Survey crews mapping farms and quarries keep asking us for their own aircraft. I'd like you to design a battery-powered flying wing that flies its survey lines by itself. Plan on 1,000 a year. It carries a 350 g camera looking straight down (body 110 x 63 x 36 mm, lens 62 mm across and 26 mm long), and other payloads up to 2 kg. With the camera and pack in, it should weigh 2.55 kg. Take-off mass must never pass 4.2 kg. The crews already own 14.8 V, 5,000 mAh packs, 145 x 50 x 35 mm and 500 g, so use one of those. I want half an hour in the air with the camera at 18 m/s, full control up to 30 m/s, and a wing that takes a 4 g pull-up at full mass.

There's no runway where they work. It gets pulled off by a bungee cord with a ring on the end, up to 200 N, and it comes down in grass or stubble. They only fly in dry weather. One person has to put it together in ten minutes without tools, and must be able to arm the motor without reaching near the propeller. Keep the span under 2.4 m. Taken apart, every piece has to lie flat in a case 1 m by 0.8 m inside.

We're a foam-moulding shop with a small assembly room. Our moulds won't fill foam thinner than 3 mm, so don't count on anything finer than that.

---

**Load cases**

- Launch: 200 N on the aircraft with just its camera, about 2.9 kg, gives 70 m/s², or 7 g. The 500 g pack then pushes back with 35 N.
- Pull-up: 4.2 kg at 4 g is 165 N of lift.
- Touchdown: I allow for a stone under the launch hook at 5 g, about 200 N upward.

**1. A span that still fits the case**

A 2.4 m span on a 0.4 m body would leave wings 1 m long, with no room in the case. I take 2.12 m, which makes each wing 0.86 m long. A much shorter span would cost induced drag, worst at full mass. Body and wings give about 0.70 m². At 4.2 kg and 18 m/s the lift coefficient is 41.2 / (198 × 0.70) = 0.30, well below stall.

With no tail, the section is reflexed. The leading edge sweeps 27.5°, which puts the elevons behind the balance point, and the tips have 2° of washout. Upturned winglets steady the yaw.

**2. A propeller that survives a belly landing**

Wheels catch in stubble and add mass, so it lands on its belly. A nose propeller would meet the ground first and lie in the cord's path. A pusher avoids both, but its shaft is 116 mm above the belly and a 300 mm propeller reaches 34 mm below it. A fixed propeller would have to stay under 232 mm and turn faster, less efficiently. So the blades fold: the controller brakes the motor and the air lays them back.

A 650 rpm/V, 650 W outrunner drives it directly. I estimate 39 A at full throttle, still to be tested: 39 × 14.8 = 577 W. A fresh pack gives 44 A, up to 44 × 16.8 = 739 W. That is over the motor's rating, so the autopilot's program must cap the throttle, which it doesn't do yet. An 11.5 g blade centred 74 mm out at 8,300 rpm pulls about 640 N, which puts 45 MPa of shear on its 3 mm steel pivot.

**3. Wings that slide on**

One joiner would leave wing twist to the foam or to an extra pin. Two carbon tubes, 12 x 10 and 10 x 8 mm, cross the body at stations 450 and 560 (mm aft of the nose). The wing's lift acts near station 506, between them. At 4 g each wing carries 54 N centred 540 mm from the centre line. If the body relieves none of it, the tubes carry 29 N m there, and the front one sees 29,000 × 6 / 817 = 213 MPa.

The tubes are 900 mm long, so they fit the case and reach x 450. There two plywood ribs a side pass the load to an 8 x 6 mm outer spar. The spar is the most stressed piece: about 8.2 N m / 34 mm³ = 240 MPa, against 600 MPa or so for such tube.

A nylon M5 thumb screw holds each wing in about seven turns. If its 20 mm head pressed on foam, 300 N of clamping would put about 1 MPa there and crush it. A carbon sleeve and a steel washer take the clamp to the plywood root ribs instead. The servo lead's root plug mates as the wing slides on.

**4. A hinge without a thin foam web**

A moulded hinge would need a web of about 1 mm, and our limit is 3 mm. Each elevon is therefore its own moulding, hung on a 0.125 mm PET tape above and a glass-cloth tape folded into the gap below. The front is bevelled 25° to clear the 20° throw. Because the hinge is swept 19°, the lower corners move up to 2.6 mm sideways, so the ends stand 4 mm clear.

At 30 m/s and full throw, with a hinge-moment coefficient of 0.25, the elevon needs 551 × 0.036 × 0.085 × 0.25 = 0.42 N m. The servo stalls at 0.42 N m. The linkage multiplies that by 1.26 with the trailing edge fully down and 1.65 fully up, so the weakest end has 0.53 N m. At cruise the need is 0.15 N m.

**5. A hook inside the belly**

A hook that stands out would dig in on landing. This one, 6 mm stainless wire, sits in a 44 mm channel that runs out of the nose for the cord. At the washer, 200 N × 7.9 mm bends the thread's 4.8 mm core to about 150 MPa, below the 215 MPa yield of 304. The 6 mm plywood plate has about 3,800 mm² glued to foam, so the pull shears it at 0.05 MPa. Two webs tie the plate to the battery tray, so a blow from below lifts both together.

**6. Balance with 0.35 or 2 kg aboard**

The payload sits at station 409, close to the balance point. The pack slides between two stops, its middle from station 165 to 210. At 170 the aircraft balances near 433 with the camera. At 210 it balances near 430 with 1.65 kg. Without a tail it is stable only if the neutral point lies behind these stations. I still have to work that point out before release; if it lies further forward, the pack must too. With the camera it has only 5 mm left to its front stop, so the stop and the bay's front end would have to move as well.

The camera rests on foam pads and looks through a 3 mm polycarbonate window, recessed 16 mm into the belly and changed from below with four screws.

**7. Power, air and arming**

The pack feeds a board with a 60 A fuse, then a 60 A speed controller. Separate 5 V, 3 A converters supply servos and avionics. Two stalled servos take 2.4 A.

Dry weather allows open inlets in the nose. Air passes the pack and controller, then leaves round the motor. The pitot's mouth is bent 40° down into the air rising over the nose, and static ports lie flush in both flanks.

The arming button is in the left flank of the nose, 0.6 m ahead of the propeller. It sets a latch, and until then a logic gate blocks the throttle pulse, whatever the program does. In an elevon port the throttle lead would bypass that gate, so we give it a two-pin plug of its own, for pulse and ground. This plug is 6.9 mm thick, and the other ports are only 4.2 mm wide inside.

**Making**

- Shells, wings, spar covers, elevons, winglets and hatch: EPO beads at 30 g/L, steam-chest moulded. Most walls have 2° draft, and trailing edges are 4 mm thick. Wing channels open downward, so the mould needs no slides there.
- Ribs, trays, plates and bulkhead: laser-cut plywood.
- Skid and edge guards: vacuum-formed PET, 0.4 mm.
- Horns, clevises and blades: moulded nylon, glass-filled for the blades.
- Hub parts: turned or milled aluminium.
- Bought: carbon tube, motor, servos, speed controller, radios and fasteners.

**Assembly and service**

1. Glue the hook and loaded trays into the lower shell. Add controller, bulkhead, button and tube guides, then glue on the upper shell.
2. Fit motor and cross mount from behind. They come out the same way.
3. Bring leads, power board and satellite receiver in through the hatch.
4. Glue spar, sleeves and ribs into each wing, close it with its cover, then add servo, winglet and elevon.
5. Test with the propeller off, then fit it.
6. In the field: push the joiners through, slide on the wings, turn two screws, load and plug in the pack, and close the hatch.

**Check against the brief**

- 2.55 kg with camera: missed, about 2.9 kg. The foam alone is 25 L × 30 g/L = 750 g. Beads at 20 g/L would save 250 of the 350 g needed, but dent sooner in stubble. Can you accept 2.9 kg?
- 2 kg payload within 4.2 kg: missed. The limit leaves 1.65 kg, and 2 kg would make 4.55 kg. Losing the same 350 g would bring it just to 4.2 kg with nothing to spare, which the scales must confirm; if not, is 1.65 kg enough for your crews?
- Camera and pack: met. The cradle takes the 110 x 63 mm body, the 62 mm lens has a 66 mm hole and ends 4 mm above the window, and the 145 mm pack has 191 mm between its stops.
- Half an hour at 18 m/s: to be tested. At a lift-to-drag ratio of 10 and half efficiency, plus 5 W for the electronics, it draws about 107 W, so 80% of 74 Wh lasts 33 minutes.
- Control at 30 m/s: to be tested, 0.53 N m against an estimated 0.42.
- 4 g pull-up: to be tested, 240 MPa in the spar.
- 200 N launch and landing in stubble: to be tested.
- Span: met, 2.12 m.
- Case: met. Wing 0.86 x 0.68 m, body 0.92 x 0.41 m with the blades folded, joiners 0.90 m.
- Ten minutes, no tools: to be tested.
- Flying its lines by itself: to be tested, once the autopilot has its program.
- Arming away from the propeller: met, 0.6 m.
- 3 mm foam: to be tested in the first mouldings.
- 1,000 a year: to be tested on the first batch.

Weak spots: the blade's neck misses the margin it needs. It is estimated at 37 MPa against a fatigue strength of 40 to 50, and a thrown blade could hit the crew. The neck must be thicker, and its section, the pivot and the yoke still have to be worked out together; blade and hub get heavier. Then it needs an endurance test. Autopilot leads with the same pin count can still be swapped, which the propeller-off test must catch. Only pulling the battery plug isolates the pack.

**To do next**

The model that follows doesn't have the thicker neck yet, and all three points hold up its release.

1. Redraw the blade's neck and run its endurance test.
2. Work out the neutral point, and move the pack if it needs it.
3. Get your answers on mass and payload.

design.py (build123d, millimetres) builds the pieces and their assembly, and ends with product, the parts list, where each made piece names the folder of its shop programs. Part 1 of 3:

FILE: design.py
"""X8 flying-wing mapping aircraft: moulded foam airframe, two elevons and a folding pusher propeller.

+x is the right wing, +y is forward, z is up. A station is the distance aft of the nose, and plan outlines are (x, station).
Of each pair, copy 1 is on the right and copy 2 on the left.
"""
import functools
import math
from bisect import bisect

from build123d import *


DRAFT = 2
GLUE = 0.1  # play of a glued seat
PLY, FILM = 3, 0.4
FOAM_DENSITY = 30  # g/L of the EPO beads

# Wing
Z_WING = 90  # chord plane above the belly
JOINT_X = 203
BODY_X, ROOT_X = JOINT_X - PLY, JOINT_X + PLY
ROOT_LE, ROOT_TE, SWEEP = 256, 686, 27.5
TRAILING = [(160, ROOT_TE), (260, ROOT_TE), (320, 689), (380, 696), (440, 707), (500, 721), (560, 736.5), (980, 845)]
ROOT_THICK, TIP_THICK, CAMBER, WASHOUT = 46, 20, 0.015, 2  # reflexed section
EDGE = 4  # thickness of the trailing edge
CHORD = (0, 0.004, 0.018, 0.045, 0.09, 0.15, 0.23, 0.33, 0.45, 0.58, 0.7, 0.81, 0.9, 0.96, 1)
TIP_X, TIP_R, CANT = 980, 48, 78
WING_CUTS = (165, 206, 250, 300, 350, 400, 450, 500, 560, 630, 700, 770, 835, 885, 922, 948, 966, TIP_X)
# Upturned tip: angle, leading station, trailing station, thickness
BEND = [(13, 667, 848, 20), (26, 673, 851, 19.5), (39, 680, 854, 19), (52, 687, 856, 18.5), (65, 694, 859, 18), (CANT, 701, 862, 17)]
WINGLET, WINGLET_TOP = 143, (850, 940, 8)
DOWEL_D, DOWEL_IN, DOWEL_OUT, DOWELS = 3, 12, 25, (765, 800)

# Body. Rows: x, nose station, tail station, share of the back, share of the belly
BODY = [(0, 0, 774, 1, 1), (20, 2, 772, 0.99, 1), (40, 9, 765, 0.95, 0.99), (55, 19, 753, 0.89, 0.98), (70, 38, 739, 0.8, 0.95),
        (85, 65, 727, 0.67, 0.88), (100, 99, 716, 0.49, 0.74), (115, 136, 707, 0.3, 0.52), (130, 170, 699, 0.16, 0.3),
        (145, 199, 693, 0.08, 0.15), (160, 220, 689, 0.03, 0.06), (180, 240, 687, 0.005, 0.01), (200, 254.5, ROOT_TE, 0, 0),
        (220, 265, ROOT_TE, 0, 0)]
BODY_CUTS = (11, 22, 33, 43, 53, 63, 74, 85, 97, 110, 123, 137, 152, 167, 183, 200, 218)
DROOP = 14  # of the nose
# Centre line: share of the chord, back and belly from the chord plane
KEEL = [(0, -DROOP, -DROOP), (0.004, -2, -25), (0.018, 13, -38), (0.045, 28, -51), (0.09, 43, -65), (0.15, 57, -77), (0.23, 69, -86),
        (0.33, 76, -89.6), (0.45, 78, -89.6), (0.58, 75, -87), (0.7, 66, -78), (0.81, 50, -60), (0.9, 31, -37), (0.96, 15, -18), (1, 4, -4)]
# Motor hump: its share across the span, and what it adds above and below along the chord
HUMP = [(0, 1), (15, 0.975), (30, 0.88), (42, 0.7), (52, 0.42), (64, 0.18), (80, 0.05), (105, 0), (220, 0)]
HUMP_RISE = [(0, 0, 0), (0.58, 0, 0), (0.7, 3, 0), (0.81, 13, 0), (0.9, 35, -4), (0.96, 55, -11), (1, 65, -16)]

# Rooms in the body
BAY, FLOOR, ROOF = [(40, 60), (76, 150), (96, 250), (96, 525), (70, 585)], 46, 112
WELL, WELL_FLOOR = [(56, 226), (56, 362)], 24
CAMERA_WELL, CAMERA_WELL_FLOOR = [(55, 340), (55, 458)], 36  # room for the camera's straps; its floor backs the lens window
SEAT = 2  # depth of the moulded seats that locate the trays and the hook plate
SIDE_BAY, SIDE_FLOOR, SIDE_ROOF = [(144, 305), (144, 432)], 78, 105
DUCT_X, DUCT, DUCT_RAMP, LEAD_FLOOR = 26, (570, 790), (632, 690), 80  # cooling air runs over the speed controller and out round the motor
TUNNEL_ROOF, MOTOR_ROOM, MOTOR_ROOM_X, MOTOR_ROOF = 128, 666, 27.5, 144
KEYS, KEY_D, KEY_H = [(172, 390), (120, 615)], 14, 5
INLET, INLET_FLOOR, INLET_ROOF = [(82, 40), (46, 6), (20, 72), (42, 90)], 72, 92  # one on each side of the nose
HATCH, HATCH_R, HATCH_DRAFT, HATCH_GAP = [(76, 203), (76, 634)], 40, 4, 0.5
LEDGE, THROAT = 124, [(66, 212), (66, 608)]
HATCH_HOLLOW, HATCH_ROOF = [(48, 255), (48, 578)], 142
TONGUE, NOSE_ROOM = [(25, 191), (25, 240)], [(32, 102), (54, 150), (54, 235)]
MAGNETS, MAGNET_D, MAGNET_H = [(-40, 621), (40, 621)], 8, 3
TAB_D, TAB_Z, TAB_END = 16, 150, 643
DIMPLE_W, DIMPLE, DIMPLE_FLOOR, THUMB_FLOOR = 26, (615, 659), 134, 149  # a fingertip has 16 behind the tab and 16 under it
PULL_AT, PULL_T, PULL_FOOT, PULL_NECK = 633, 1.5, (44, 50), 7
VENT = [(10, 664), (10, 676), (18, 676), (18, 730)]
VENT_Z, VENT_THROAT, VENT_SLOTS, VENT_SLOT = 149, [(7, 668), (7, 680), (14, 680), (14, 726)], 7, (24, 3)
NECK_SLOT, NECK_PITCH, NECK_AT = (9, 3), 8, 673
PROBE_Z, PROBE_SEAT, PROBE_HEAD, PROBE_OUT, PROBE_NOSE = 91, 11, 16, 13, 5
PROBE_SHANK, PROBE_LONG, PITOT_D, PITOT_WALL, PITOT_LONG, BARB_D = 8, 16, 3, 0.5, 76, 3
PITOT_DROOP, PITOT_R, PITOT_MOUTH = 40, 6, 5  # the mouth is bent down into the air that rises over the nose
STATIC_AT, STATIC_D, STATIC_LONG = (100, 116), 3, 50  # flush in both flanks of the nose, where the pressure hardly changes with lift

GUARD, GUARD_RISE, GUARD_UNDER = [(ROOT_X + 0.5, 315), (976, 679)], 7, 13
FRONT_PATCH = [(144, 293), (144, 190), (BODY_X - 0.5, 190), (BODY_X - 0.5, 313)]
REAR_PATCH = [(140, 545), (BODY_X - 0.5, 545), (BODY_X - 0.5, 684), (175, 685), (140, 692)]
FRONT_PATCH_R, REAR_PATCH_R = 15, 20
SKID, SKID_RIM = [(95, 120), (95, 540)], 9  # a dish over all of the belly that lies below its rim

# Wing joint. Joiners: station, outside, bore
JOINERS, JOINER_LONG, SLEEVE_PLAY, SLEEVE_WALL = [(450, 12, 10), (560, 10, 8)], 900, 0.2, 0.5
SLEEVE_LONG = JOINER_LONG / 2 - JOINT_X + 0.3  # the joiner floats between the foam at the sleeves' ends
RIB_SLOTS = [(303, 4, 44, 18), (395, 5, 76, 26), (475, 3, 22, 20), (536, 2, 22, 16), (600, 0, 44, 10)]
SPAR, SPAR_D, SPAR_BORE = [(373, 463), (950, 700)], 8, 6
SPAR_RIBS, SPAR_RIB = (379, 445), [(438, -10), (571, -8.5), (571, 12), (438, 14)]  # two ribs tie the spar to both sleeves
LOCK_AT, LOCK_D, LOCK_LONG, LOCK_HEAD, LOCK_SLEEVE = 340, 5, 130, 20, (8, 6, 121)
LOCK_WASHER = (15, 5.3, 1.2)  # ISO 7093: the screw clamps sleeve, washer and both root ribs against the T-nut
LOCK_X = BODY_X - LOCK_WASHER[2] - LOCK_SLEEVE[2]
T_NUT, FINGER_BAY = (15, 6.4, 4, 1.2), (94, 35)  # flange, barrel, its length, the flange's thickness; room for a hand round the screws' heads
PLUG_AT, PLUG_W, PLUG_H, PLUG_LONG = 505, 24, 8, 14  # MPX six-pin plug
SPAR_COVER = [(ROOT_X - 4, 326), (226, 326), (262, 432), (466, 432), (492, 496), (964, 690), (964, 721), (700, 614), (680, 651),
              (585, 622), (520, 578), (ROOT_X - 4, 578)]
LEAD_AT, LEAD_GROOVE = 536, 8
LEAD_WAY = [(ROOT_X, PLUG_AT), (240, PLUG_AT), (360, LEAD_AT), (470, LEAD_AT), (570, 574)]

# Elevon and linkage. In the hinge's frame x runs out along the hinge, y forward and z up
ELEVON_X, HINGE_AT, HINGE_SWEEP, THROW = (498, 920), 617, 19, 20
END_GAP, HINGE_GAP, BEVEL = 4, 2, 25  # the hinge is swept, so the elevon's lower corners swing sideways into the end gaps
TAPE_W, TAPE_T, TAPE_SUNK = 24, 0.125, 0.5
UNDER_LEG, UNDER_T, UNDER_LONG = 11.5, 0.2, 430  # the lower tape is folded into the gap, and takes in shear what would peel the upper
LINK_X, HORN_Y = 141, -37
HORN_BASE, HORN_T, HORN_FOOT, HORN_SCREWS = (22, 16), 2, 3.4, 14
HORN_SEAT, BACK_SEAT, BACK_BOSS, SQUEEZE = -1, -13, 5, 0.5  # the bosses meet the horn once the foam is squeezed
HORN_EYE, EYE_R = (-17, 36), 3.5
SERVO_AT, ARM = (52, -13.5), 20
SERVO, SERVO_FRONT, SERVO_NECK = (30, 29, 13), 22, 5
SERVO_LUGS, SERVO_LUGS_AT = (2, 37, 11), 7  # behind the case's output face
ARM_SLOT = (7, 36)
SERVO_COVER, SERVO_COVER_T, SERVO_COVER_X = (80, 48), 0.5, 112
SERVO_PLUG, PLUG_ROOM = (82, 64), (36, 14)
PIN_D, PIN_PLAY, CLEVIS_SCREW = 2, 0.1, 10
CLEVIS_W, CLEVIS_H, CLEVIS_GAP, CLEVIS_FORK, CLEVIS_LONG, CLEVIS_BARREL = 6, 5, 2.3, 8, 18, 4.4
ROD_D, ROD_THREAD, ROD_LONG = 2, 12, 54
LINK_RISE, LINK_RUN = HORN_EYE[1] - SERVO_AT[1] - ARM, SERVO_AT[0] - HORN_EYE[0]
LINK_LONG, LINK_SLOPE = math.hypot(LINK_RISE, LINK_RUN), math.degrees(math.atan2(LINK_RISE, LINK_RUN))
TAPPING_D, TAPPING_PILOT, TAPPING_CLEAR, HORN_SCREW, CASE_SCREW = 2.2, 1.7, 2.4, 9.5, 16

# Propeller drive. In its frame z runs aft from the motor's base, and y is up
MOTOR_AT, MOTOR_Z = 756, 116
MOTOR_D, MOTOR_LONG, MOTOR_BASE, MOTOR_HOLES, SHAFT_D, SHAFT_OUT = 42, 50, 8, 25, 5, 23  # 4250 outrunner
MOTOR_VENTS, MOTOR_PLAY = 32, 0.6
BULKHEAD, BULKHEAD_T = [(40, -42), (40, -10), (30, 31)], 6
AIRWAY_W, AIRWAY = 24, (27, 26, 36)  # four windows round the motor reach so far sideways, up and down
MOUNT_HOLES, MOUNT_T, MOUNT_ARM, MOUNT_HUB, MOUNT_NUT = (44, 44), 3, 10, 24, (10, 4.2, 5, 1)  # motor and cross mount come out aft as one
COLLET_AT, COLLET_CONE, COLLET_D, COLLET_BORE, SLIT = 9.5, (10.4, 12), 8, 14, (0.8, 13)
COLLET_SHOULDER, COLLET_END, COLLET_THREAD, THREAD_LONG, FIT = 30, 49, 6, 17, 0.04
DRIVER_AT, DRIVER_D, DRIVER_BORE = 11, 20, 8.6  # its taper bears on the jaws only
DRIVE_PIN_R, DRIVE_PIN_LONG, DRIVE_PIN_IN, DRIVE_PIN_DEEP, PIN_GRIP = 7, 12, 4, 5, 0.02  # the spinner shuts the pin in
YOKE_AT, YOKE_T, YOKE_H, PIVOT_X, PIVOT_D = 24, 10, 15, 22, 3
ROOT_W, ROOT_R, ROOT_PLAY = 8, 4, 0.2  # 8 mm folding blade root with a 3 mm pin
PIVOT_LONG, PIVOT_PLAIN = 20, 14  # the plain shank passes through the blade and into both cheeks
FORK_FLOOR = PIVOT_X - ROOT_R - ROOT_PLAY / 2
GATE_RELIEF = (4, 0.8)  # a groove in each fork's floor clears the gate mark on the blade's heel, which stops on the lands beside it
SPINNER_D, SPINNER_LONG, SPINNER_LAND, SPINNER_ARC, SPINNER_TIP = 30, 35, 5, 72, 1.5
SPINNER_TAP, SPINNER_DRILL, TOMMY_D, TOMMY_AT = 17, 20, 3, 25
# 12 x 8 blade. Rows: distance from the pivot, chord, thickness, angle, rake
BLADE = [(ROOT_R, 12, 4.3, 20, 0), (6, 14, 4.3, 23, 0), (9, 17, 4.3, 27, 0.3), (13, 21, 4.3, 32, 0.9), (17, 25, 4.3, 35, 1.5), (22, 29, 4.3, 36, 2), (28, 33, 4.2, 34, 2),
         (36, 35, 4, 30, 2), (50, 35, 3.4, 24, 1.5), (72, 31, 2.8, 19, 1), (95, 25, 2.2, 15, 0.5), (115, 18, 1.7, 13, 0), (128, 10, 1.3, 12, 0)]
BLADE_NECK = 20  # up to here the root's full square runs out into the aerofoil, without a step
FLUTE, FLUTE_X, FLUTE_Z = (8, 2.2, 3), 9, 4.4  # half axes and middle of a flute in each face of the neck, which cores it out
BLADE_EDGE = 1  # trailing edge

# Trays and what they carry
TRAY_Z, PLATE_Z = FLOOR - SEAT, WELL_FLOOR - SEAT
DECK = TRAY_Z + PLY
BATTERY_TRAY = [(36, 78), (36, 222), (68, 244), (68, 363)]
BATTERY_TRAY_HOLES = [(-38, 296, 40, 28), (-38, 343, 40, 18), (46, 264, 24, 30), (0, 135, 16, 64)]  # it is solid over the hook
CAMERA_TRAY, AVIONICS_TRAY = [(68, 367.5), (68, 459)], [(86, 463), (86, 531)]
BATTERY, BATTERY_AT = (50, 145, 35), 170  # it is set from 165 to 210, between its stops: 170 balances the camera, 210 the full payload
STOPS, STOP, STOP_T, STOP_TAB = (86, 283), (50, 20), 6, 40
GRIP_PAD = (40, 185, 2)  # hook-and-loop tape between pack and tray
STRAPS, STRAP_W, STRAP_T = (200, 228), 20, 1.5
HOOK_PLATE, HOOK_PLATE_T = [(42, 222), (42, 308)], 6
HOOK_SLOT, HOOK_RAMP = [(22, 60), (22, 344)], (298, 18)  # the cord's channel runs level out of the nose, and ramps down behind the hook
HOOK_AT, HOOK_D, HOOK_R, HOOK_Z, HOOK_TOP, HOOK_LEG, HOOK_THREAD = 258, 6, 8, 4.5, 38, 22, 24
HOOK_WASHER = (18, 6.4, 1.6)  # ISO 7093
HOOK_WEB, HOOK_WEB_T, HOOK_WEB_X, HOOK_WEB_TAB = 36, 6, 16, 20  # two webs tie plate and tray, and keep the stud from the battery
CAMERA, CAMERA_R, CAMERA_AT, LENS_D, LENS_LONG, LENS_HOLE = (110, 63, 36), 6, 409, 62, 26, 66
PANE, PANE_R, PANE_T, PANE_Z = (76, 76), 10, 3, 18  # polycarbonate window, 16 inside the belly; it unscrews from below
PANE_SCREWS, PANE_HOLE, PANE_NUT = (60, 60), 4.5, (10, 4.2, 5.9, 1)  # the T-nuts' barrels limit the squeeze on the window
PANE_SEAT = PANE_Z + PANE_T + PLY
PAD, PAD_T, CAMERA_PADS = 14, 4, (92, 46)
CRADLE, CRADLE_T, CAMERA_STRAPS = (136, 83), 10, 43  # the camera touches only foam and two elastic straps
M3_CLEAR, M6_CLEAR = 3.4, 6.4

# Electronics
BOARD_T, BOARD_R, PILOT_HOLE_D, POWER_HOLE_D = 1.6, 3, 2.5, 3.2
POWER_BOARD, POWER_AT, POWER_HOLES, SPACER = (66, 70), (20, 325), (58, 62), 8
INLET_AT, OUTLET_AT, POWER_PORT = (-19, 17), (26, 15), (0, -30.5)
XT60_PITCH, XT60_HOLE = 7.2, 4.5  # XT60 pins
PILOT_BOARD, PILOT_AT, PILOT_HOLES, PILOT_PADS = (80, 52), (0, 497), (72, 44), (64, 38)
PEGS, PEG_D, PEG_LONG, PEG_HOLE = 72, 3, 6.5, 3.6  # two pegs clock the case in its tray, and stand free of it
USB_AT, USB_WINDOW = (35, 0), (9, 13)  # micro-B plug
CASE, CASE_WALL, CASE_R, CASE_POST, CASE_BOSS, CASE_LID, CASE_DRAFT = (86, 58), 1.6, 5, 9, 5, 8.4, 1
CASE_RIM = CASE_POST + BOARD_T - 0.3  # the posts clamp the board before the rims meet
PORT_PITCH, PORT_W, PORT_BASE, PORT_HIGH, PORT_ROW = 2.54, 5.8, 3.2, 16, 20  # keyed 2.54 header
THROTTLE_PITCH, THROTTLE_PORT = 3.96, (8.1, 8.5)  # the only two-pin port: its plug is too thick for the others, which the arming gate doesn't guard
# Autopilot ports: pins, x, row. Ports of one pin count have supply and ground on the same pins
PORTS = {"gps": (7, -21.5, 1), "airspeed": (4, -6, 1), "safety": (5, 7, 1), "power": (6, 22.5, 1), "left elevon": (3, -26.5, -1),
         "modem": (4, -16, -1), "shutter": (4, -4.5, -1), "receiver": (4, 7, -1), "throttle": (2, 17.5, -1), "right elevon": (3, 26.5, -1)}
PORT_KINDS = {2: "Two-pin", 3: "Three-pin", 4: "Four-pin", 5: "Five-pin", 6: "Six-pin", 7: "Seven-pin"}
WINDOW, PLUG_GRIP = (64, 10.5), 0.03
ESC, ESC_AT = (32, 68, 12), 582
GPS, GPS_AT = (40, 40, 12), (-120, 372)
RECEIVER, RECEIVER_AT = (22, 40, 10), (58, 497)
MODEM, MODEM_AT, AERIAL = (30, 57, 12), (-68, 497), (8, 60)  # the aerial stands upright
AIRSPEED, AIRSPEED_AT, TEE_AT, TEE = (20, 24, 10), (-46, 262), (-42, 322), 10
BUTTON_AT, BUTTON_Z, BUTTON_TURN, BUTTON_WELL = (-107, 176), 72, 22, 24  # in a well in the nose's left flank, far from the propeller
BUTTON_D, BUTTON_HEAD, BUTTON_THREAD, BUTTON_LONG, BUTTON_NUT = 12, (14, 2), 11, 20, (14, 2.5)  # M12 x 0.75 panel button
BUTTON_PLATE = (42, 34)  # it stands in a slot of both shells, and is pressed against the foam
POWER_Z, PILOT_Z = DECK + SPACER, DECK + PAD_T + CASE_POST
ON = (Align.CENTER, Align.CENTER, Align.MIN)
UNDER = (Align.CENTER, Align.CENTER, Align.MAX)


# ---------------------------------------------------------------- Places and outlines

def at(x, station, z=Z_WING):
    return Vector(x, -station, z)


def across(x, station, z=Z_WING):
    """A plane whose normal points along the right wing."""
    return Plane(at(x, station, z), x_dir=(0, 1, 0), z_dir=(1, 0, 0))


def whole(half):
    """A symmetric outline from its right half."""
    return [*half, *((-x, s) for x, s in half[::-1])]


def rectangle(size):
    return [(i * size[0] / 2, j * size[1] / 2) for i, j in ((-1, -1), (1, -1), (1, 1), (-1, 1))]


def both(place, flip="y", thick=0):
    """A place on the right and its twin on the left, for a piece that is symmetric across its own axis flip."""
    right = place if isinstance(place, Plane) else Plane(place)
    origin, x, z = (Vector(-v.X, v.Y, v.Z) for v in (right.origin + right.z_dir * thick, right.x_dir, right.z_dir))
    return [right.location, Plane(origin, -x if flip == "x" else x, -z if flip == "z" else z).location]


def along(rows, x):
    """The rows' values at x, on smooth curves that never overshoot them."""
    k = min(max(bisect([r[0] for r in rows], x) - 1, 0), len(rows) - 2)
    step, out = rows[k + 1][0] - rows[k][0], []
    t = (x - rows[k][0]) / step
    for c in range(1, len(rows[0])):
        rate = [(b[c] - a[c]) / (b[0] - a[0]) for a, b in zip(rows, rows[1:])]
        slope = [rate[0], *(2 * p * q / (p + q) if p * q > 0 else 0 for p, q in zip(rate, rate[1:])), rate[-1]]
        out.append((1 - t) ** 2 * ((1 + 2 * t) * rows[k][c] + t * step * slope[k])
                   + t * t * ((3 - 2 * t) * rows[k + 1][c] + (t - 1) * step * slope[k + 1]))
    return out if len(out) > 1 else out[0]


def plan(corners, radius=0, inset=0):
    """A face in plan, with round corners."""
    with BuildSketch() as face:
        points = [(x, -s) for x, s in corners]
        turn = sum(a[0] * b[1] - a[1] * b[0] for a, b in zip(points, points[1:] + points[:1]))
        Polygon(*(points if turn > 0 else points[::-1]), align=None)
        if radius:
            fillet(face.vertices(), radius)
        if inset:
            offset(amount=-inset, kind=Kind.INTERSECTION)
    return face.sketch


def pocket(face, floor, depth, blend=0, draft=DRAFT, place=Plane.XY):
    """A drafted room that opens upward from its floor, or downward if depth is negative."""
    with BuildPart() as room:
        add(extrude(face, depth, dir=(0, 0, 1), taper=-draft, mode=Mode.PRIVATE))
        if blend:
            fillet(room.edges().group_by(Axis.Z)[0 if depth > 0 else -1], blend)
    return place.offset(floor).location * room.part


def disc(x, station, d):
    return Pos(x, -station) * Face(Wire.make_circle(d / 2))


def tile(size, radius, x=0, y=0):
    return plan([(x + u, v - y) for u, v in rectangle(size)], radius)


def bar(start, end, d):
    return Solid.make_cylinder(d / 2, (end - start).length, Plane(start, z_dir=end - start))


def prism(*corners):
    """A solid right across the body, from (station, height) corners."""
    with BuildPart() as solid:
        with BuildSketch(Plane.YZ):
            Polygon(*((-s, z) for s, z in corners), align=None)
        extrude(amount=300, both=True)
    return solid.part


def mirrored(right):
    with BuildPart() as left:
        mirror(right, about=Plane.YZ)
    return left.part


# ---------------------------------------------------------------- Skin

def half_thickness(t):
    return 5 * (0.2969 * math.sqrt(t) - 0.126 * t - 0.3516 * t ** 2 + 0.2843 * t ** 3 - 0.1036 * t ** 4)


def aerofoil(t, side, chord, thick, twist):
    """Height of the upper (1) or lower (-1) surface at the share t of the chord."""
    middle = CAMBER * 8.7 * t * (1 - t) * (0.85 - t) + math.tan(math.radians(twist)) * (t - 0.3)
    return chord * middle + side * ((thick - 0.3 * EDGE) * half_thickness(t) + EDGE * t / 2)


ROUND_THE_NOSE = [(t, 1) for t in CHORD[::-1]] + [(t, -1) for t in CHORD[1:]]


def section(place, nose, tail, height):
    points = [place.from_local_coords((nose + t * (tail - nose), height(t, side))) for t, side in ROUND_THE_NOSE]
    curve = Edge.make_spline(points, parameters=[1 - side * math.sqrt(t) for t, side in ROUND_THE_NOSE])
    return Wire([curve, Edge.make_line(points[-1], points[0])])


def cut_at(x, angle=0):
    """The plane of a section (station, height): at x, or so far round the tip's bend that starts there."""
    a = math.radians(angle)
    return Plane((x + TIP_R * math.sin(a), 0, Z_WING + TIP_R * (1 - math.cos(a))), x_dir=(0, -1, 0), z_dir=(-math.cos(a), 0, -math.sin(a)))


def wing_row(x):
    """Leading station, trailing station, thickness and twist."""
    out = (x - JOINT_X) / (TIP_X - JOINT_X)
    nose = ROOT_LE + (x - JOINT_X) * math.tan(math.radians(SWEEP))
    return nose, along(TRAILING, x), ROOT_THICK + (TIP_THICK - ROOT_THICK) * out, WASHOUT * out


def wing_section(place, nose, tail, thick, twist):
    return section(place, nose, tail, lambda t, side: aerofoil(t, side, tail - nose, thick, twist))


def on_wing(x, station, side):
    nose, tail, thick, twist = wing_row(x)
    return at(x, station, Z_WING + aerofoil((station - nose) / (tail - nose), side, tail - nose, thick, twist))


def wing_normal(x, station, side):
    return (on_wing(x, station + 5, side) - on_wing(x, station - 5, side)).cross(
        on_wing(x + 5, station, side) - on_wing(x - 5, station, side)).normalized()


WING_ROWS = [(cut_at(x), *wing_row(x)) for x in WING_CUTS] + [(cut_at(TIP_X, a), *row, WASHOUT) for a, *row in BEND]
TIP_ROW = WING_ROWS[-1][1:]
WINGLET_ROWS = [(cut_at(0), *TIP_ROW), (cut_at(WINGLET), *WINGLET_TOP, WASHOUT)]


@functools.cache
def wing_skin():
    return Solid.make_loft([wing_section(*row) for row in WING_ROWS])


@functools.cache
def wing_panel():
    return wing_skin().split(Plane.YZ.offset(ROOT_X))


def body_height(x, t, side):
    nose, _, back, belly = along(BODY, abs(x))
    root = aerofoil(t, side, ROOT_TE - ROOT_LE, ROOT_THICK, 0)
    keel = along([(math.sqrt(r[0]), *r[1:]) for r in KEEL], math.sqrt(t))[side < 0]
    droop = DROOP * (1 - math.sqrt(t)) ** 2
    hump = along(HUMP, abs(x)) * along(HUMP_RISE, t)[side < 0]
    return root + (back if side > 0 else belly) * (keel + droop - root) - droop * max(1 - nose / ROOT_LE, 0) + hump


@functools.cache
def body_skin():
    cuts = sorted((0, *BODY_CUTS, *(-x for x in BODY_CUTS)))
    return Solid.make_loft([section(cut_at(x), *along(BODY, abs(x))[:2], functools.partial(body_height, x)) for x in cuts])


@functools.cache
def centre_body():
    return body_skin().split(Plane.YZ.offset(-BODY_X)).split(Plane.YZ.offset(BODY_X), Keep.BOTTOM)


def seam_z(station):
    return Z_WING - DROOP * max(1 - station / ROOT_LE, 0)


@functools.cache
def under_seam():
    """All that lies below the glue seam of the two shells."""
    return prism((-100, -100), *((s, seam_z(s)) for s in (-100, ROOT_LE, 900)), (900, -100))


def on_belly(x, station):
    nose, tail = along(BODY, x)[:2]
    return at(x, station, Z_WING + body_height(x, (station - nose) / (tail - nose), -1))


def static_frame():
    """On the right flank; z points into the body."""
    x, s = STATIC_AT
    return Plane(on_belly(x, s), z_dir=(on_belly(x, s + 5) - on_belly(x, s - 5)).cross(on_belly(x + 3, s) - on_belly(x - 3, s)))


def hinge_frame():
    inner, outer = (on_wing(x, HINGE_AT + (x - ELEVON_X[0]) * math.tan(math.radians(HINGE_SWEEP)), 1) for x in ELEVON_X)
    line, middle = (outer - inner).normalized(), (inner + outer) / 2
    up = wing_normal(middle.X, -middle.Y, 1)
    return Plane(inner, x_dir=line, z_dir=up - line * up.dot(line)).offset(-TAPE_SUNK)


def servo_cover_frame():
    middle = HINGE.from_local_coords((SERVO_COVER_X, SERVO_AT[0] + SERVO_FRONT - SERVO[1] / 2, -2 * ARM))
    up = wing_normal(middle.X, -middle.Y, -1)
    return Plane(on_wing(middle.X, -middle.Y, -1), x_dir=HINGE.x_dir - up * HINGE.x_dir.dot(up), z_dir=up).offset(2 * SERVO_COVER_T)


HINGE = hinge_frame()
HINGE_LONG = (ELEVON_X[1] - ELEVON_X[0]) / HINGE.x_dir.X
SERVO_SEAT = servo_cover_frame()
TIP = cut_at(TIP_X, CANT)
WINGLET_PLACE = TIP.offset(-PLY).location * cut_at(0).location.inverse()
DOWEL_AT = [(s, aerofoil((s - TIP_ROW[0]) / (TIP_ROW[1] - TIP_ROW[0]), 0, TIP_ROW[1] - TIP_ROW[0], 0, WASHOUT)) for s in DOWELS]
GUARD_LINE = at(*GUARD[1], Z_WING + GUARD_RISE) - at(*GUARD[0])
GUARD_PLANE = Plane(at(*GUARD[0]), x_dir=GUARD_LINE, z_dir=Vector(0, 0, 1).cross(GUARD_LINE))
DRIVE = Plane(at(0, MOTOR_AT, MOTOR_Z), x_dir=(1, 0, 0), z_dir=(0, -1, 0))
PROBE = Plane(at(0, PROBE_SEAT, PROBE_Z), x_dir=(1, 0, 0), z_dir=(0, 1, 0))
BUTTON_FLAT = Plane(at(*BUTTON_AT, BUTTON_Z), x_dir=Vector(-1, 0).rotate(Axis.Z, -BUTTON_TURN), z_dir=(0, 0, 1))  # x points out of the flank
BUTTON = BUTTON_FLAT.location * Plane.YZ.location
STATIC_PORTS = both(static_frame())
SLEEVE_D = [d + 2 * SLEEVE_WALL for _, d, _ in JOINERS]


# ---------------------------------------------------------------- Body shells and hatch

def bulkhead_outline(play=0):
    return plan(whole([(x, -y) for x, y in BULKHEAD]), 6, inset=-play)


def seam_grooves():
    """Seats that both shells share."""
    return [*(bar(at(-ROOT_X, s), at(ROOT_X, s), d + GLUE) for (s, _, _), d in zip(JOINERS, SLEEVE_D)),
            bar(at(-ROOT_X, LOCK_AT), at(ROOT_X, LOCK_AT), LOCK_SLEEVE[0] + GLUE),
            *(bar(at(side * (BODY_X - LOCK_WASHER[2] - GLUE), LOCK_AT), at(side * ROOT_X, LOCK_AT), LOCK_WASHER[0] + 1) for side in (1, -1)),
            pocket(bulkhead_outline(GLUE), 0, -BULKHEAD_T, draft=0, place=DRIVE)]


def glue_keys(play=0):
    return [pocket(disc(side * x, s, KEY_D + play), Z_WING + KEY_H + play, -2 * KEY_H, draft=5) for x, s in KEYS for side in (1, -1)]


def plug_way(way):
    return pocket(plan(whole([(ROOT_X, PLUG_AT - PLUG_W / 2 - 1), (ROOT_X, PLUG_AT + PLUG_W / 2 + 1)])), Z_WING - way * (PLUG_H / 2 + 1), way * 15)


def inlets(floor, depth):
    return [pocket(plan([(side * x, s) for x, s in INLET], 3), floor, depth) for side in (1, -1)]


def button_slot(way):
    """For the button's plate, opening upward (1) or downward (-1)."""
    wide, high = (v + 2 * GLUE for v in BUTTON_PLATE)
    return pocket(tile((PLY + 2 * GLUE, wide), 0, x=-PLY / 2), -way * high / 2, way * high, draft=0.5, place=BUTTON_FLAT)


def tray_outlines(play=0):
    """Of the battery, camera and avionics trays."""
    return [plan(whole(half), radius, inset=-play) for half, radius in ((BATTERY_TRAY, 6), (CAMERA_TRAY, CAMERA_R), (AVIONICS_TRAY, 10))]


def pane_outline(play=0):
    return tile([v + 2 * play for v in PANE], PANE_R + play, y=-CAMERA_AT)


@functools.cache
def lower_shell_rooms():
    """What is sunk in from above, and from below."""
    deep = ROOF - FLOOR
    duct_ramp = prism((DUCT_RAMP[0], 0), (DUCT_RAMP[0], FLOOR + 1), (DUCT_RAMP[1], LEAD_FLOOR), (DUCT[1] + 10, LEAD_FLOOR), (DUCT[1] + 10, 0))
    hook_ramp = prism((HOOK_RAMP[0], FLOOR), HOOK_RAMP, (HOOK_SLOT[1][1], -1), (CAMERA_AT, -1), (CAMERA_AT, FLOOR))
    above = [pocket(plan(whole(BAY), 20), FLOOR, deep, blend=4),
             pocket(plan(whole(WELL), 10), WELL_FLOOR, deep, blend=6),
             pocket(plan(whole(CAMERA_WELL), 10), CAMERA_WELL_FLOOR, deep, blend=3),
             *(pocket(face, TRAY_Z, 2 * SEAT) for face in tray_outlines(2 * GLUE)),
             pocket(plan(whole(HOOK_PLATE), 8, inset=-2 * GLUE), PLATE_Z, deep / 2),
             pocket(plan(whole(SIDE_BAY), 10), SIDE_FLOOR, deep / 2, blend=3),
             pocket(plan(whole([(DUCT_X, s) for s in DUCT])), FLOOR, deep) - duct_ramp,
             *(pocket(tile((BATTERY[0] + 12, STRAP_W + 4), 3, y=-s), TRAY_Z - 2 * STRAP_T, deep / 2) for s in STRAPS),
             pocket(disc(0, CAMERA_AT, LENS_HOLE), PANE_SEAT - 1, deep / 2),
             pocket(tile((4 * BUTTON_LONG, BUTTON_WELL), 0), -BUTTON_WELL / 2, deep / 2, blend=3, place=BUTTON_FLAT), button_slot(1),
             *inlets(INLET_FLOOR, deep / 2), plug_way(1), *seam_grooves()]
    below = [pocket(pane_outline(2 * GLUE), PANE_SEAT, -30),
             *(pocket(disc(x, CAMERA_AT + y, PANE_NUT[0] + 0.5), PANE_SEAT + PANE_NUT[3] + 2 * GLUE, -PLY) for x, y in rectangle(PANE_SCREWS)),
             pocket(plan(whole(HOOK_SLOT), 6), PLATE_Z + 1, -35) - hook_ramp]
    return above, below


@functools.cache
def lower_shell_form():
    with BuildPart() as form:
        add(centre_body())
        add(under_seam(), mode=Mode.INTERSECT)
        add(glue_keys())
    return form.part


def make_lower_shell():
    with BuildPart() as shell:
        add(lower_shell_form())
        for rooms in lower_shell_rooms():
            add(rooms, mode=Mode.SUBTRACT)
        with Locations(*STATIC_PORTS):
            Cylinder((STATIC_D + GLUE) / 2, 2 * STATIC_LONG, mode=Mode.SUBTRACT)
    return shell.part


def probe_bore():
    with BuildPart() as bore:
        with Locations(PROBE):
            Cylinder((PROBE_HEAD + GLUE) / 2, 60, align=ON)
            Cylinder((PROBE_SHANK + GLUE) / 2, BAY[0][1], align=UNDER)
    return bore.part


@functools.cache
def upper_shell_rooms():
    deep = INLET_FLOOR - 6
    above = [pocket(plan(whole(HATCH), HATCH_R), LEDGE, 60, draft=HATCH_DRAFT),
             pocket(plan(whole([(DIMPLE_W / 2, s) for s in DIMPLE]), 12), DIMPLE_FLOOR, 30, blend=5),
             *(pocket(disc(x, s, MAGNET_D + GLUE), LEDGE - MAGNET_H, 10, draft=0) for x, s in MAGNETS),
             pocket(plan(whole(VENT), 2, inset=-2 * GLUE), VENT_Z, 30)]
    below = [pocket(plan(whole(BAY), 20), ROOF, deep - ROOF, blend=8),
             pocket(plan(whole(THROAT), 30), LEDGE + 1, deep - LEDGE),
             pocket(plan(whole(NOSE_ROOM), 15), LEDGE + PLY + 2 * GLUE, deep - LEDGE),
             pocket(plan(whole(SIDE_BAY), 10), SIDE_ROOF, deep - SIDE_ROOF, blend=3),
             pocket(plan(whole([(FINGER_BAY[0], LOCK_AT + way * FINGER_BAY[1]) for way in (-1, 1)]), 10), LEDGE + 2, deep - LEDGE),
             pocket(plan(whole([(DUCT_X, DUCT[0]), (DUCT_X, DUCT_RAMP[1])]), 8), TUNNEL_ROOF, deep - TUNNEL_ROOF, blend=3),
             pocket(plan(whole([(MOTOR_ROOM_X, MOTOR_ROOM), (MOTOR_ROOM_X, DUCT[1])]), 6), MOTOR_ROOF, deep - MOTOR_ROOF, blend=4),
             pocket(plan(whole(VENT_THROAT), 2), VENT_Z + 1, -20),
             *inlets(INLET_ROOF, deep - INLET_ROOF),
             button_slot(-1), plug_way(-1), *seam_grooves(), *glue_keys(2 * GLUE)]
    return above, below


@functools.cache
def upper_shell_form():
    with BuildPart() as form:
        add(centre_body())
        add(under_seam(), mode=Mode.SUBTRACT)
    return form.part


def make_upper_shell():
    with BuildPart() as shell:
        add(upper_shell_form())
        for rooms in upper_shell_rooms():
            add(rooms, mode=Mode.SUBTRACT)
        add(probe_bore(), mode=Mode.SUBTRACT)
    return shell.part


def hatch_zone():
    return pocket(plan(whole(HATCH), HATCH_R, inset=HATCH_GAP), LEDGE, 60, draft=HATCH_DRAFT)


def hatch_rooms():
    """A hollow for the thumb from above, and the rest from below."""
    above = [pocket(disc(0, PULL_AT, DIMPLE_W), THUMB_FLOOR, 20, blend=2)]
    below = [pocket(plan(whole(HATCH_HOLLOW), 20), HATCH_ROOF, -30, blend=8, draft=5),
             pocket(plan(whole(TONGUE), 6, inset=-2 * GLUE), LEDGE + PLY, -10),
             pocket(tile((TAB_D + 1, 10), 1, y=PULL_T - PULL_AT - 4.5), TAB_Z + 6, -40),
             *(pocket(disc(x, s, MAGNET_D + GLUE), LEDGE + MAGNET_H, -10, draft=0) for x, s in MAGNETS)]
    return above, below


def make_hatch():
    with BuildPart() as hatch:
        add(body_skin())
        add(hatch_zone(), mode=Mode.INTERSECT)
        for rooms in hatch_rooms():
            add(rooms, mode=Mode.SUBTRACT)
    return hatch.part


# ---------------------------------------------------------------- Wings, elevons and winglets

def hinge_zone(gap, ahead, bevel, top):
    """The room behind the hinge line, between the elevon's ends; its front leans aft toward the underside by bevel."""
    with BuildPart() as zone:
        with BuildSketch(Plane(HINGE.origin, x_dir=HINGE.y_dir, z_dir=HINGE.x_dir)):
            lean = math.tan(math.radians(bevel))
            Polygon((ahead + top * lean, top), (-115, top), (-125, -45), (ahead - 45 * lean, -45), align=None)
        extrude(amount=2 * HINGE_LONG, both=True)
        split(bisect_by=Plane.YZ.offset(ELEVON_X[0] - gap))
        split(bisect_by=Plane.YZ.offset(ELEVON_X[1] + gap), keep=Keep.BOTTOM)
    return zone.part


def tape_corners():
    """Its ends run fore and aft, like the elevon's."""
    skew = TAPE_W / 2 * math.tan(math.radians(HINGE_SWEEP))
    return [(x - side * skew, side * TAPE_W / 2) for x, side in ((0, -1), (HINGE_LONG, -1), (HINGE_LONG, 1), (0, 1))]


def tape_seat():
    return pocket(plan([(x, -y) for x, y in tape_corners()], inset=-4 * GLUE), 0, 12, place=HINGE)


def cover_zone(inset=0):
    return pocket(plan(SPAR_COVER, 3, inset), Z_WING, -30)


def spar_rib_outline(play=0):
    return plan([(s, -z) for s, z in SPAR_RIB], 5, inset=-play)


@functools.cache
def wing_channels():
    """Seats that the wing and its cover share."""
    start, end = (at(*p) for p in SPAR)
    run = (end - start).normalized()
    return [*(bar(at(JOINT_X, s), at(JOINT_X + SLEEVE_LONG, s), d + GLUE) for (s, _, _), d in zip(JOINERS, SLEEVE_D)),
            bar(start - run / 2, end + run / 2, SPAR_D + GLUE),
            *(pocket(spar_rib_outline(GLUE), -PLY / 2 - GLUE, PLY + 2 * GLUE, draft=0, place=cut_at(x)) for x in SPAR_RIBS),
            bar(at(JOINT_X, LOCK_AT), at(LOCK_X + LOCK_LONG + 2, LOCK_AT), T_NUT[0] + 1),
            Solid.make_box(PLUG_W + 2, PLUG_H + 2, 2 * PLUG_LONG, across(JOINT_X, PLUG_AT + PLUG_W / 2 + 1, Z_WING - PLUG_H / 2 - 1))]


def servo_pockets():
    """A snug seat for the servo's case with slots for its lugs, and rooms for its arm and its plug."""
    face, middle, roof = LINK_X - SERVO_NECK, SERVO_AT[0] + SERVO_FRONT - SERVO[1] / 2, SERVO_AT[1] + SERVO[2] / 2
    with BuildSketch() as seat:
        with Locations((face - SERVO[0] / 2, middle)):
            Rectangle(SERVO[0] + 2 * GLUE, SERVO[1] + 2 * GLUE)
        with Locations((face - SERVO_LUGS_AT, middle)):
            Rectangle(SERVO_LUGS[0] + 4 * GLUE, SERVO_LUGS[1] + 4 * GLUE)
    rooms = tile((2 * SERVO_NECK, ARM_SLOT[1] + 1), 1, LINK_X, SERVO_AT[0] + 2), tile(PLUG_ROOM, 2, SERVO_PLUG[0] + 12, SERVO_PLUG[1])
    return [pocket(seat.sketch, roof, -35, draft=0.5, place=HINGE), *(pocket(room, roof, -35, place=HINGE) for room in rooms)]


@functools.cache
def wing_rooms():
    exit_ = HINGE.from_local_coords((*SERVO_PLUG, 0))
    way = [*LEAD_WAY, (exit_.X, -exit_.Y)]
    groove = [(x, s - LEAD_GROOVE / 2) for x, s in way] + [(x, s + LEAD_GROOVE / 2) for x, s in way[::-1]]
    below = [cover_zone(), *wing_channels(), pocket(plan(groove), Z_WING + LEAD_GROOVE, -20), *servo_pockets(),
             pocket(tile((PLUG_ROOM[0], LEAD_GROOVE + 2), 2, SERVO_PLUG[0] - 12, SERVO_PLUG[1]), SERVO_AT[1] + SERVO[2] / 2, -35, place=HINGE),  # the lead rises to the plug
             pocket(tile(ARM_SLOT, 3, LINK_X, SERVO_AT[0] + 2), 4, -30, draft=0, place=HINGE),
             hinge_zone(END_GAP, HINGE_GAP / 2, 0, 3)]
    return [tape_seat()], below


def dowel_holes(place, depth):
    return [bar(place.from_local_coords((*p, depth)), place.from_local_coords((*p, -math.copysign(60, depth))), DOWEL_D + GLUE) for p in DOWEL_AT]


@functools.cache
def make_right_wing():
    with BuildPart() as wing:
        add(wing_panel())
        for rooms in wing_rooms():
            add(rooms, mode=Mode.SUBTRACT)
        add(dowel_holes(TIP, DOWEL_IN), mode=Mode.SUBTRACT)
    return wing.part


def make_left_wing():
    return mirrored(make_right_wing())


def spar_cover_rooms():
    return wing_channels(), [*servo_pockets(), pocket(tile([v + 1 for v in SERVO_COVER], 4), 0, -10, draft=0, place=SERVO_SEAT)]


@functools.cache
def make_right_spar_cover():
    with BuildPart() as cover:
        add(wing_panel())
        add(cover_zone(2 * GLUE), mode=Mode.INTERSECT)
        for rooms in spar_cover_rooms():
            add(rooms, mode=Mode.SUBTRACT)
    return cover.part


def make_left_spar_cover():
    return mirrored(make_right_spar_cover())


@functools.cache
def elevon_form():
    with BuildPart() as form:
        add(wing_skin())
        add(hinge_zone(0, -HINGE_GAP / 2, BEVEL, 3), mode=Mode.INTERSECT)
    return form.part


def elevon_rooms():
    seat = tile([v + 6 * GLUE for v in HORN_BASE], 1.3, LINK_X, HORN_Y)
    holes = [pocket(disc(LINK_X + side * HORN_SCREWS / 2, -HORN_Y, BACK_BOSS + 2 * GLUE), 0, -25, draft=0, place=HINGE) for side in (1, -1)]
    return [tape_seat(), pocket(seat, HORN_SEAT, 12, draft=0, place=HINGE)], [pocket(seat, BACK_SEAT, -12, draft=0, place=HINGE), *holes]


@functools.cache
def make_right_elevon():
    with BuildPart() as elevon:
        add(elevon_form())
        for rooms in elevon_rooms():
            add(rooms, mode=Mode.SUBTRACT)
    return elevon.part


def make_left_elevon():
    return mirrored(make_right_elevon())


def winglet_skin():
    return Solid.make_loft([wing_section(*row) for row in WINGLET_ROWS])


@functools.cache
def make_right_winglet():
    with BuildPart() as winglet:
        add(winglet_skin())
        add(dowel_holes(cut_at(0), -DOWEL_OUT), mode=Mode.SUBTRACT)
    return winglet.part


def make_left_winglet():
    return mirrored(make_right_winglet())


# ---------------------------------------------------------------- Guards and films

def film(skin, face, bottom, top):
    """A sheet lying on the skin, trimmed upright to an outline in plan."""
    box = face.bounding_box()
    around = Solid.make_box(box.size.X + 2, box.size.Y + 2, top - bottom + 2, Plane((box.min.X - 1, box.min.Y - 1, bottom - 1)))
    with BuildPart() as sheet:
        thicken((max(skin.faces(), key=lambda f: f.area) & around).faces(), FILM)
        add(pocket(face, bottom, top - bottom, draft=0), mode=Mode.INTERSECT)
    return sheet.part


def patch_outline(corners, radius):
    """Its first corner is round."""
    with BuildSketch() as face:
        add(plan(corners))
        fillet(face.vertices().sort_by_distance(at(*corners[0], 0))[0], radius)
    return face.sketch


def guard_outline(more=0):
    """In the guard's frame: x runs out along its rear edge, y down and z ahead. Both its ends run fore and aft."""
    ahead, length = GUARD_PLANE.to_local_coords(GUARD_PLANE.origin + Vector(0, 80, 0)), GUARD_LINE.length
    return plan([(0, 0), (length, 0), (length + ahead.X, -ahead.Z), (ahead.X, -ahead.Z)], inset=-more)


@functools.cache
def make_right_edge_guard():
    zone = lambda more: pocket(guard_outline(more), -GUARD_UNDER - more, ROOT_THICK, draft=0, place=Plane.XZ)
    with BuildPart() as guard:
        thicken((GUARD_PLANE.to_local_coords(max(wing_skin().faces(), key=lambda f: f.area)) & zone(1)).faces(), FILM)
        add(zone(0), mode=Mode.INTERSECT)
    return guard.part


def make_left_edge_guard():
    return mirrored(make_right_edge_guard())


@functools.cache
def make_right_front_patch():
    return film(body_skin(), patch_outline(FRONT_PATCH, FRONT_PATCH_R), Z_WING + 1.5, MOTOR_ROOF)


def make_left_front_patch():
    return mirrored(make_right_front_patch())

@functools.cache
def make_right_rear_patch():
    return film(body_skin(), patch_outline(REAR_PATCH, REAR_PATCH_R), Z_WING + 3, MOTOR_ROOF)


def make_left_rear_patch():
    return mirrored(make_right_rear_patch())


def skid_openings():
    """For the hook's channel, and for the lens."""
    return plan(whole([(x + 1, s + 1) for x, s in HOOK_SLOT]), 8), pane_outline(2)


def make_belly_guard():
    with BuildSketch() as outline:
        add(plan(whole(SKID)))
        add(skid_openings(), mode=Mode.SUBTRACT)
    return film(body_skin(), outline.sketch, -5, SKID_RIM)


def make_hinge_tape():
    with BuildPart() as tape:
        extrude(plan([(x, -y) for x, y in tape_corners()], 1), TAPE_T)
    return tape.part


def make_servo_cover():
    with BuildPart() as cover:
        extrude(tile(SERVO_COVER, 4), SERVO_COVER_T)
    return cover.part


def make_lens_window():
    with BuildPart() as window:
        with BuildSketch():
            RectangleRounded(*PANE, PANE_R)
        extrude(amount=PANE_T)
        with GridLocations(*PANE_SCREWS, 2, 2):
            Hole(PANE_HOLE / 2)
    return window.part


def make_damping_pad():
    with BuildPart() as pad:
        extrude(tile((PAD, PAD), 2), PAD_T)
    return pad.part


def make_camera_cradle():
    with BuildPart() as cradle:
        with BuildSketch():
            RectangleRounded(*CRADLE, CAMERA_R)
            RectangleRounded(*CAMERA[:2], CAMERA_R, mode=Mode.SUBTRACT)
        extrude(amount=CRADLE_T)
    return cradle.part


# ---------------------------------------------------------------- Plywood

def rib_outline(nose, tail, thick, twist):
    """A wing section as a chain of arcs."""
    points = [(nose + t * (tail - nose), aerofoil(t, side, tail - nose, thick, twist)) for t, side in ROUND_THE_NOSE]
    with BuildSketch() as face:
        with BuildLine():
            for k in range(0, len(points) - 1, 2):
                ThreePointArc(*points[k:k + 3])
            Line(points[-1], points[0])
        make_face()
    return face.sketch


def root_rib(lock_hole):
    with BuildPart() as rib:
        with BuildSketch():
            add(rib_outline(*wing_row(JOINT_X)))
            for (station, _, _), d in zip(JOINERS, SLEEVE_D):
                with Locations((station, 0)):
                    Circle(d / 2 + GLUE, mode=Mode.SUBTRACT)
            with Locations((LOCK_AT, 0)):
                Circle(lock_hole / 2, mode=Mode.SUBTRACT)
            with Locations((PLUG_AT, 0)):
                RectangleRounded(PLUG_W + 2 * GLUE, PLUG_H + 2 * GLUE, 1, mode=Mode.SUBTRACT)
            for station, z, long, high in RIB_SLOTS:
                with Locations((station, z)):
                    SlotOverall(long, high, mode=Mode.SUBTRACT)
        extrude(amount=PLY)
    return rib.part


def make_body_rib():
    return root_rib(T_NUT[1] + 0.4)


def make_wing_rib():
    return root_rib(T_NUT[1])


def make_tip_rib():
    with BuildPart() as rib:
        with BuildSketch():
            add(rib_outline(*TIP_ROW))
            with Locations(*DOWEL_AT):
                Circle(DOWEL_D / 2 + GLUE, mode=Mode.SUBTRACT)
        extrude(amount=PLY)
    return rib.part


def make_spar_rib():
    """It has the spar's slanted hole for both of its places."""
    (x0, s0), (x1, s1) = SPAR
    slope, high = (s1 - s0) / (x1 - x0), SPAR_D + 2 * GLUE
    with BuildPart() as rib:
        with BuildSketch():
            add(spar_rib_outline())
            for (station, _, _), d in zip(JOINERS, SLEEVE_D):
                with Locations((station, 0)):
                    Circle(d / 2 + GLUE, mode=Mode.SUBTRACT)
            with Locations(*((s0 + (x - x0) * slope, 0) for x in SPAR_RIBS)):
                SlotOverall(high * math.hypot(1, slope) + PLY * slope, high, mode=Mode.SUBTRACT)
            with Locations((LEAD_AT, LEAD_GROOVE / 2)):
                RectangleRounded(LEAD_GROOVE + 1, LEAD_GROOVE, 1, mode=Mode.SUBTRACT)
        extrude(amount=PLY)
    return rib.part


def make_battery_stop():
    """Its tab lies below y = 0."""
    with BuildPart() as stop:
        with BuildSketch() as face:
            Rectangle(*STOP, align=(Align.CENTER, Align.MIN))
            fillet(face.vertices().group_by(Axis.Y)[-1], 4)
            Rectangle(STOP_TAB, PLY, align=(Align.CENTER, Align.MAX))
        extrude(amount=STOP_T)
    return stop.part


def hook_web_slots():
    return [tile((HOOK_WEB_T + 2 * GLUE, HOOK_WEB_TAB + 2 * GLUE), 0, side * HOOK_WEB_X, -HOOK_AT) for side in (1, -1)]


def make_hook_web():
    """It stands on y = 0, with a tab through the plate below and one through the tray above."""
    high = TRAY_Z - PLATE_Z - HOOK_PLATE_T
    with BuildPart() as web:
        with BuildSketch():
            Rectangle(HOOK_WEB, high, align=(Align.CENTER, Align.MIN))
            with Locations((0, -HOOK_PLATE_T)):
                Rectangle(HOOK_WEB_TAB, HOOK_PLATE_T + high + PLY, align=(Align.CENTER, Align.MIN))
        extrude(amount=HOOK_WEB_T)
    return web.part


def make_battery_tray():
    with BuildPart() as tray:
        with BuildSketch():
            add(tray_outlines()[0])
            with Locations(*(at(0, s + STOP_T / 2, 0) for s in STOPS)):
                Rectangle(STOP_TAB + 2 * GLUE, STOP_T + 2 * GLUE, mode=Mode.SUBTRACT)
            with Locations(*(at(side * (BATTERY[0] / 2 + STRAP_T), s, 0) for s in STRAPS for side in (1, -1))):
                RectangleRounded(2 * STRAP_T, STRAP_W + 2, 1, mode=Mode.SUBTRACT)
            add(hook_web_slots(), mode=Mode.SUBTRACT)
            for x, station, wide, long in BATTERY_TRAY_HOLES:
                with Locations(at(x, station, 0)):
                    RectangleRounded(wide, long, 6, mode=Mode.SUBTRACT)
            with Locations(at(*POWER_AT, 0)):
                RectangleRounded(POWER_HOLES[0] - 16, POWER_HOLES[1] - 16, 8, mode=Mode.SUBTRACT)
                with Locations(*rectangle(POWER_HOLES)):
                    Circle(M3_CLEAR / 2, mode=Mode.SUBTRACT)
        extrude(amount=PLY)
    return tray.part


def make_camera_tray():
    with BuildPart() as tray:
        with BuildSketch():
            add(tray_outlines()[1])
            with Locations(at(0, CAMERA_AT, 0)):
                Circle(LENS_HOLE / 2, mode=Mode.SUBTRACT)
            with Locations(*(at(side * CAMERA_STRAPS, CAMERA_AT + CRADLE[1] / 2 + STRAP_T, 0) for side in (1, -1))):
                RectangleRounded(STRAP_W + 2, 2 * STRAP_T, 1, mode=Mode.SUBTRACT)
        extrude(amount=PLY)
    return tray.part


def make_avionics_tray():
    with BuildPart() as tray:
        with BuildSketch():
            add(tray_outlines()[2])
            with Locations(at(*PILOT_AT, 0)):
                RectangleRounded(PILOT_PADS[0] - PAD - 6, PILOT_PADS[1] + PAD, 8, mode=Mode.SUBTRACT)
                with GridLocations(PEGS, 0, 2, 1):
                    Circle(PEG_HOLE / 2, mode=Mode.SUBTRACT)
        extrude(amount=PLY)
    return tray.part


def make_hook_plate():
    with BuildPart() as plate:
        with BuildSketch():
            add(plan(whole(HOOK_PLATE), 8))
            with Locations(at(0, HOOK_AT, 0)):
                Circle(M6_CLEAR / 2, mode=Mode.SUBTRACT)
            add(hook_web_slots(), mode=Mode.SUBTRACT)
        extrude(amount=HOOK_PLATE_T)
    return plate.part


def make_window_frame():
    with BuildPart() as frame:
        with BuildSketch():
            RectangleRounded(*PANE, PANE_R)
            Circle(LENS_HOLE / 2, mode=Mode.SUBTRACT)
            with GridLocations(*PANE_SCREWS, 2, 2):
                Circle(PANE_NUT[1] / 2 + GLUE / 2, mode=Mode.SUBTRACT)
        extrude(amount=PLY)
    return frame.part


def make_button_plate():
    with BuildPart() as plate:
        with BuildSketch():
            RectangleRounded(*BUTTON_PLATE, 3)
            Circle(BUTTON_D / 2 + GLUE, mode=Mode.SUBTRACT)
        extrude(amount=PLY)
    return plate.part


def make_hatch_tongue():
    with BuildPart() as tongue:
        extrude(plan(whole(TONGUE), 6), PLY)
    return tongue.part


def make_motor_bulkhead():
    """Four lands centre the motor's base, and the air passes between them."""
    side, up, down = AIRWAY
    with BuildPart() as bulkhead:
        with BuildSketch():
            add(bulkhead_outline())
            Circle((MOTOR_D + MOTOR_PLAY) / 2, mode=Mode.SUBTRACT)
            RectangleRounded(2 * side, AIRWAY_W, 3, mode=Mode.SUBTRACT)
            with Locations((0, (up - down) / 2)):
                RectangleRounded(AIRWAY_W, up + down, 3, mode=Mode.SUBTRACT)
            with Locations(*rectangle(MOUNT_HOLES)):
                Circle(MOUNT_NUT[1] / 2 + GLUE / 2, mode=Mode.SUBTRACT)
        extrude(amount=BULKHEAD_T)
    return bulkhead.part


# ---------------------------------------------------------------- Linkage

HORN_HOLE = (HORN_EYE[0] - HORN_Y, HORN_EYE[1] - HORN_SEAT)


def horn_form():
    (wide, deep), (y, z) = HORN_BASE, HORN_HOLE
    with BuildPart() as horn:
        with BuildSketch(Plane.YZ):
            with Locations((0, HORN_T / 2)):
                RectangleRounded(deep, HORN_T, 0.6)
        extrude(amount=wide / 2, both=True, taper=0.6)
        with BuildSketch(Plane.YZ) as blade:
            Polygon((2 - deep / 2, 1), (deep / 2 - 2, 1), (y + 0.8 * EYE_R, z - 0.6 * EYE_R), (y - 0.8 * EYE_R, z + 0.6 * EYE_R), align=None)
            with Locations(HORN_HOLE):
                Circle(EYE_R + 0.2)
                Circle((PIN_D + PIN_PLAY) / 2, mode=Mode.SUBTRACT)
        with BuildSketch(Plane.XZ) as taper:
            Polygon(*whole([(HORN_FOOT / 2, 0), (HORN_T / 2, z - 2 * EYE_R), (HORN_T / 2, z + 2 * EYE_R)]), align=None)
        add(extrude(blade.sketch, amount=HORN_FOOT, both=True, mode=Mode.PRIVATE) & extrude(taper.sketch, amount=z, both=True, mode=Mode.PRIVATE))
    return horn.part


def make_horn():
    with BuildPart() as horn:
        add(horn_form())
        with GridLocations(HORN_SCREWS, 0, 2, 1):
            Hole(TAPPING_CLEAR / 2)
    return horn.part


def make_back_plate():
    high = HORN_SEAT - BACK_SEAT - SQUEEZE
    with BuildPart() as plate:
        extrude(tile(HORN_BASE, 1), -HORN_T)
        with BuildSketch():
            with GridLocations(HORN_SCREWS, 0, 2, 1):
                Circle(BACK_BOSS / 2)
        extrude(amount=high, taper=1)
        with BuildSketch(Plane.XY.offset(high)):
            with GridLocations(HORN_SCREWS, 0, 2, 1):
                Circle((TAPPING_PILOT + PIN_PLAY) / 2)
        extrude(amount=-HORN_SCREW, taper=0.6, mode=Mode.SUBTRACT)
    return plate.part


def clevis_form():
    """The pin lies along x, and the rod comes from +y."""
    with BuildPart() as clevis:
        with BuildSketch(Plane.YZ):
            Circle(CLEVIS_H / 2)
            Rectangle(CLEVIS_FORK + 2, CLEVIS_H, align=(Align.MIN, Align.CENTER))
        extrude(amount=CLEVIS_W / 2, both=True)
        Box(CLEVIS_GAP, 2 * CLEVIS_FORK, 2 * CLEVIS_H, mode=Mode.SUBTRACT)
        add(bar(Vector(0, CLEVIS_FORK + 1), Vector(0, CLEVIS_LONG), CLEVIS_BARREL))
    return clevis.part


def make_clevis():
    with BuildPart() as clevis:
        add(clevis_form())
        add(bar(Vector(0, CLEVIS_FORK - 1), Vector(0, CLEVIS_LONG), ROD_D), mode=Mode.SUBTRACT)  # M2
        with Locations(Plane.YZ):
            Hole((PIN_D + PIN_PLAY) / 2)
    return clevis.part


def make_pushrod():
    with BuildPart() as rod:
        Cylinder(ROD_D / 2, ROD_LONG, align=ON)  # M2 at both ends
    return rod.part


# ---------------------------------------------------------------- Propeller

def turned(*points):
    """A solid of revolution about z from (radius, z) corners."""
    with BuildPart() as solid:
        with BuildSketch(Plane.XZ):
            Polygon(*points, align=None)
        revolve(axis=Axis.Z)
    return solid.part


def cone_radius(z):
    return COLLET_CONE[0] / 2 + (COLLET_D - COLLET_CONE[0]) / 2 * (z - COLLET_AT) / COLLET_CONE[1]


CONE_END = COLLET_AT + COLLET_CONE[1]
TAPER_END = COLLET_AT + COLLET_CONE[1] * (COLLET_CONE[0] - DRIVER_BORE) / (COLLET_CONE[0] - COLLET_D)
SHANK_R = (COLLET_D - FIT) / 2
COLLET_PROFILE = [(cone_radius(COLLET_AT), COLLET_AT), (SHANK_R, CONE_END + 0.2), (SHANK_R, COLLET_SHOULDER - 0.4), (SHANK_R - 0.4, COLLET_SHOULDER),
                  (COLLET_THREAD / 2, COLLET_SHOULDER), (COLLET_THREAD / 2, COLLET_END - 0.8), (COLLET_THREAD / 2 - 0.8, COLLET_END)]


def make_collet():
    with BuildPart() as collet:
        add(turned((0, COLLET_AT), *COLLET_PROFILE, (0, COLLET_END)))
        with Locations((0, 0, COLLET_AT)):
            Cylinder(SHAFT_D / 2, COLLET_BORE, align=ON, mode=Mode.SUBTRACT)
            Cylinder(SHAFT_D / 2 - 0.1, COLLET_BORE + 1, align=ON, mode=Mode.SUBTRACT)
            Cone(SHAFT_D / 2 + 0.3, SHAFT_D / 2, 0.3, align=ON, mode=Mode.SUBTRACT)
            with PolarLocations(0, 2, angular_range=180):
                Box(2 * COLLET_D, *SLIT, align=ON, mode=Mode.SUBTRACT)
    return collet.part


DRIVER_PROFILE = [(DRIVER_D / 2 - 3, DRIVER_AT), (DRIVER_D / 2, DRIVER_AT + 3), (DRIVER_D / 2, YOKE_AT)]
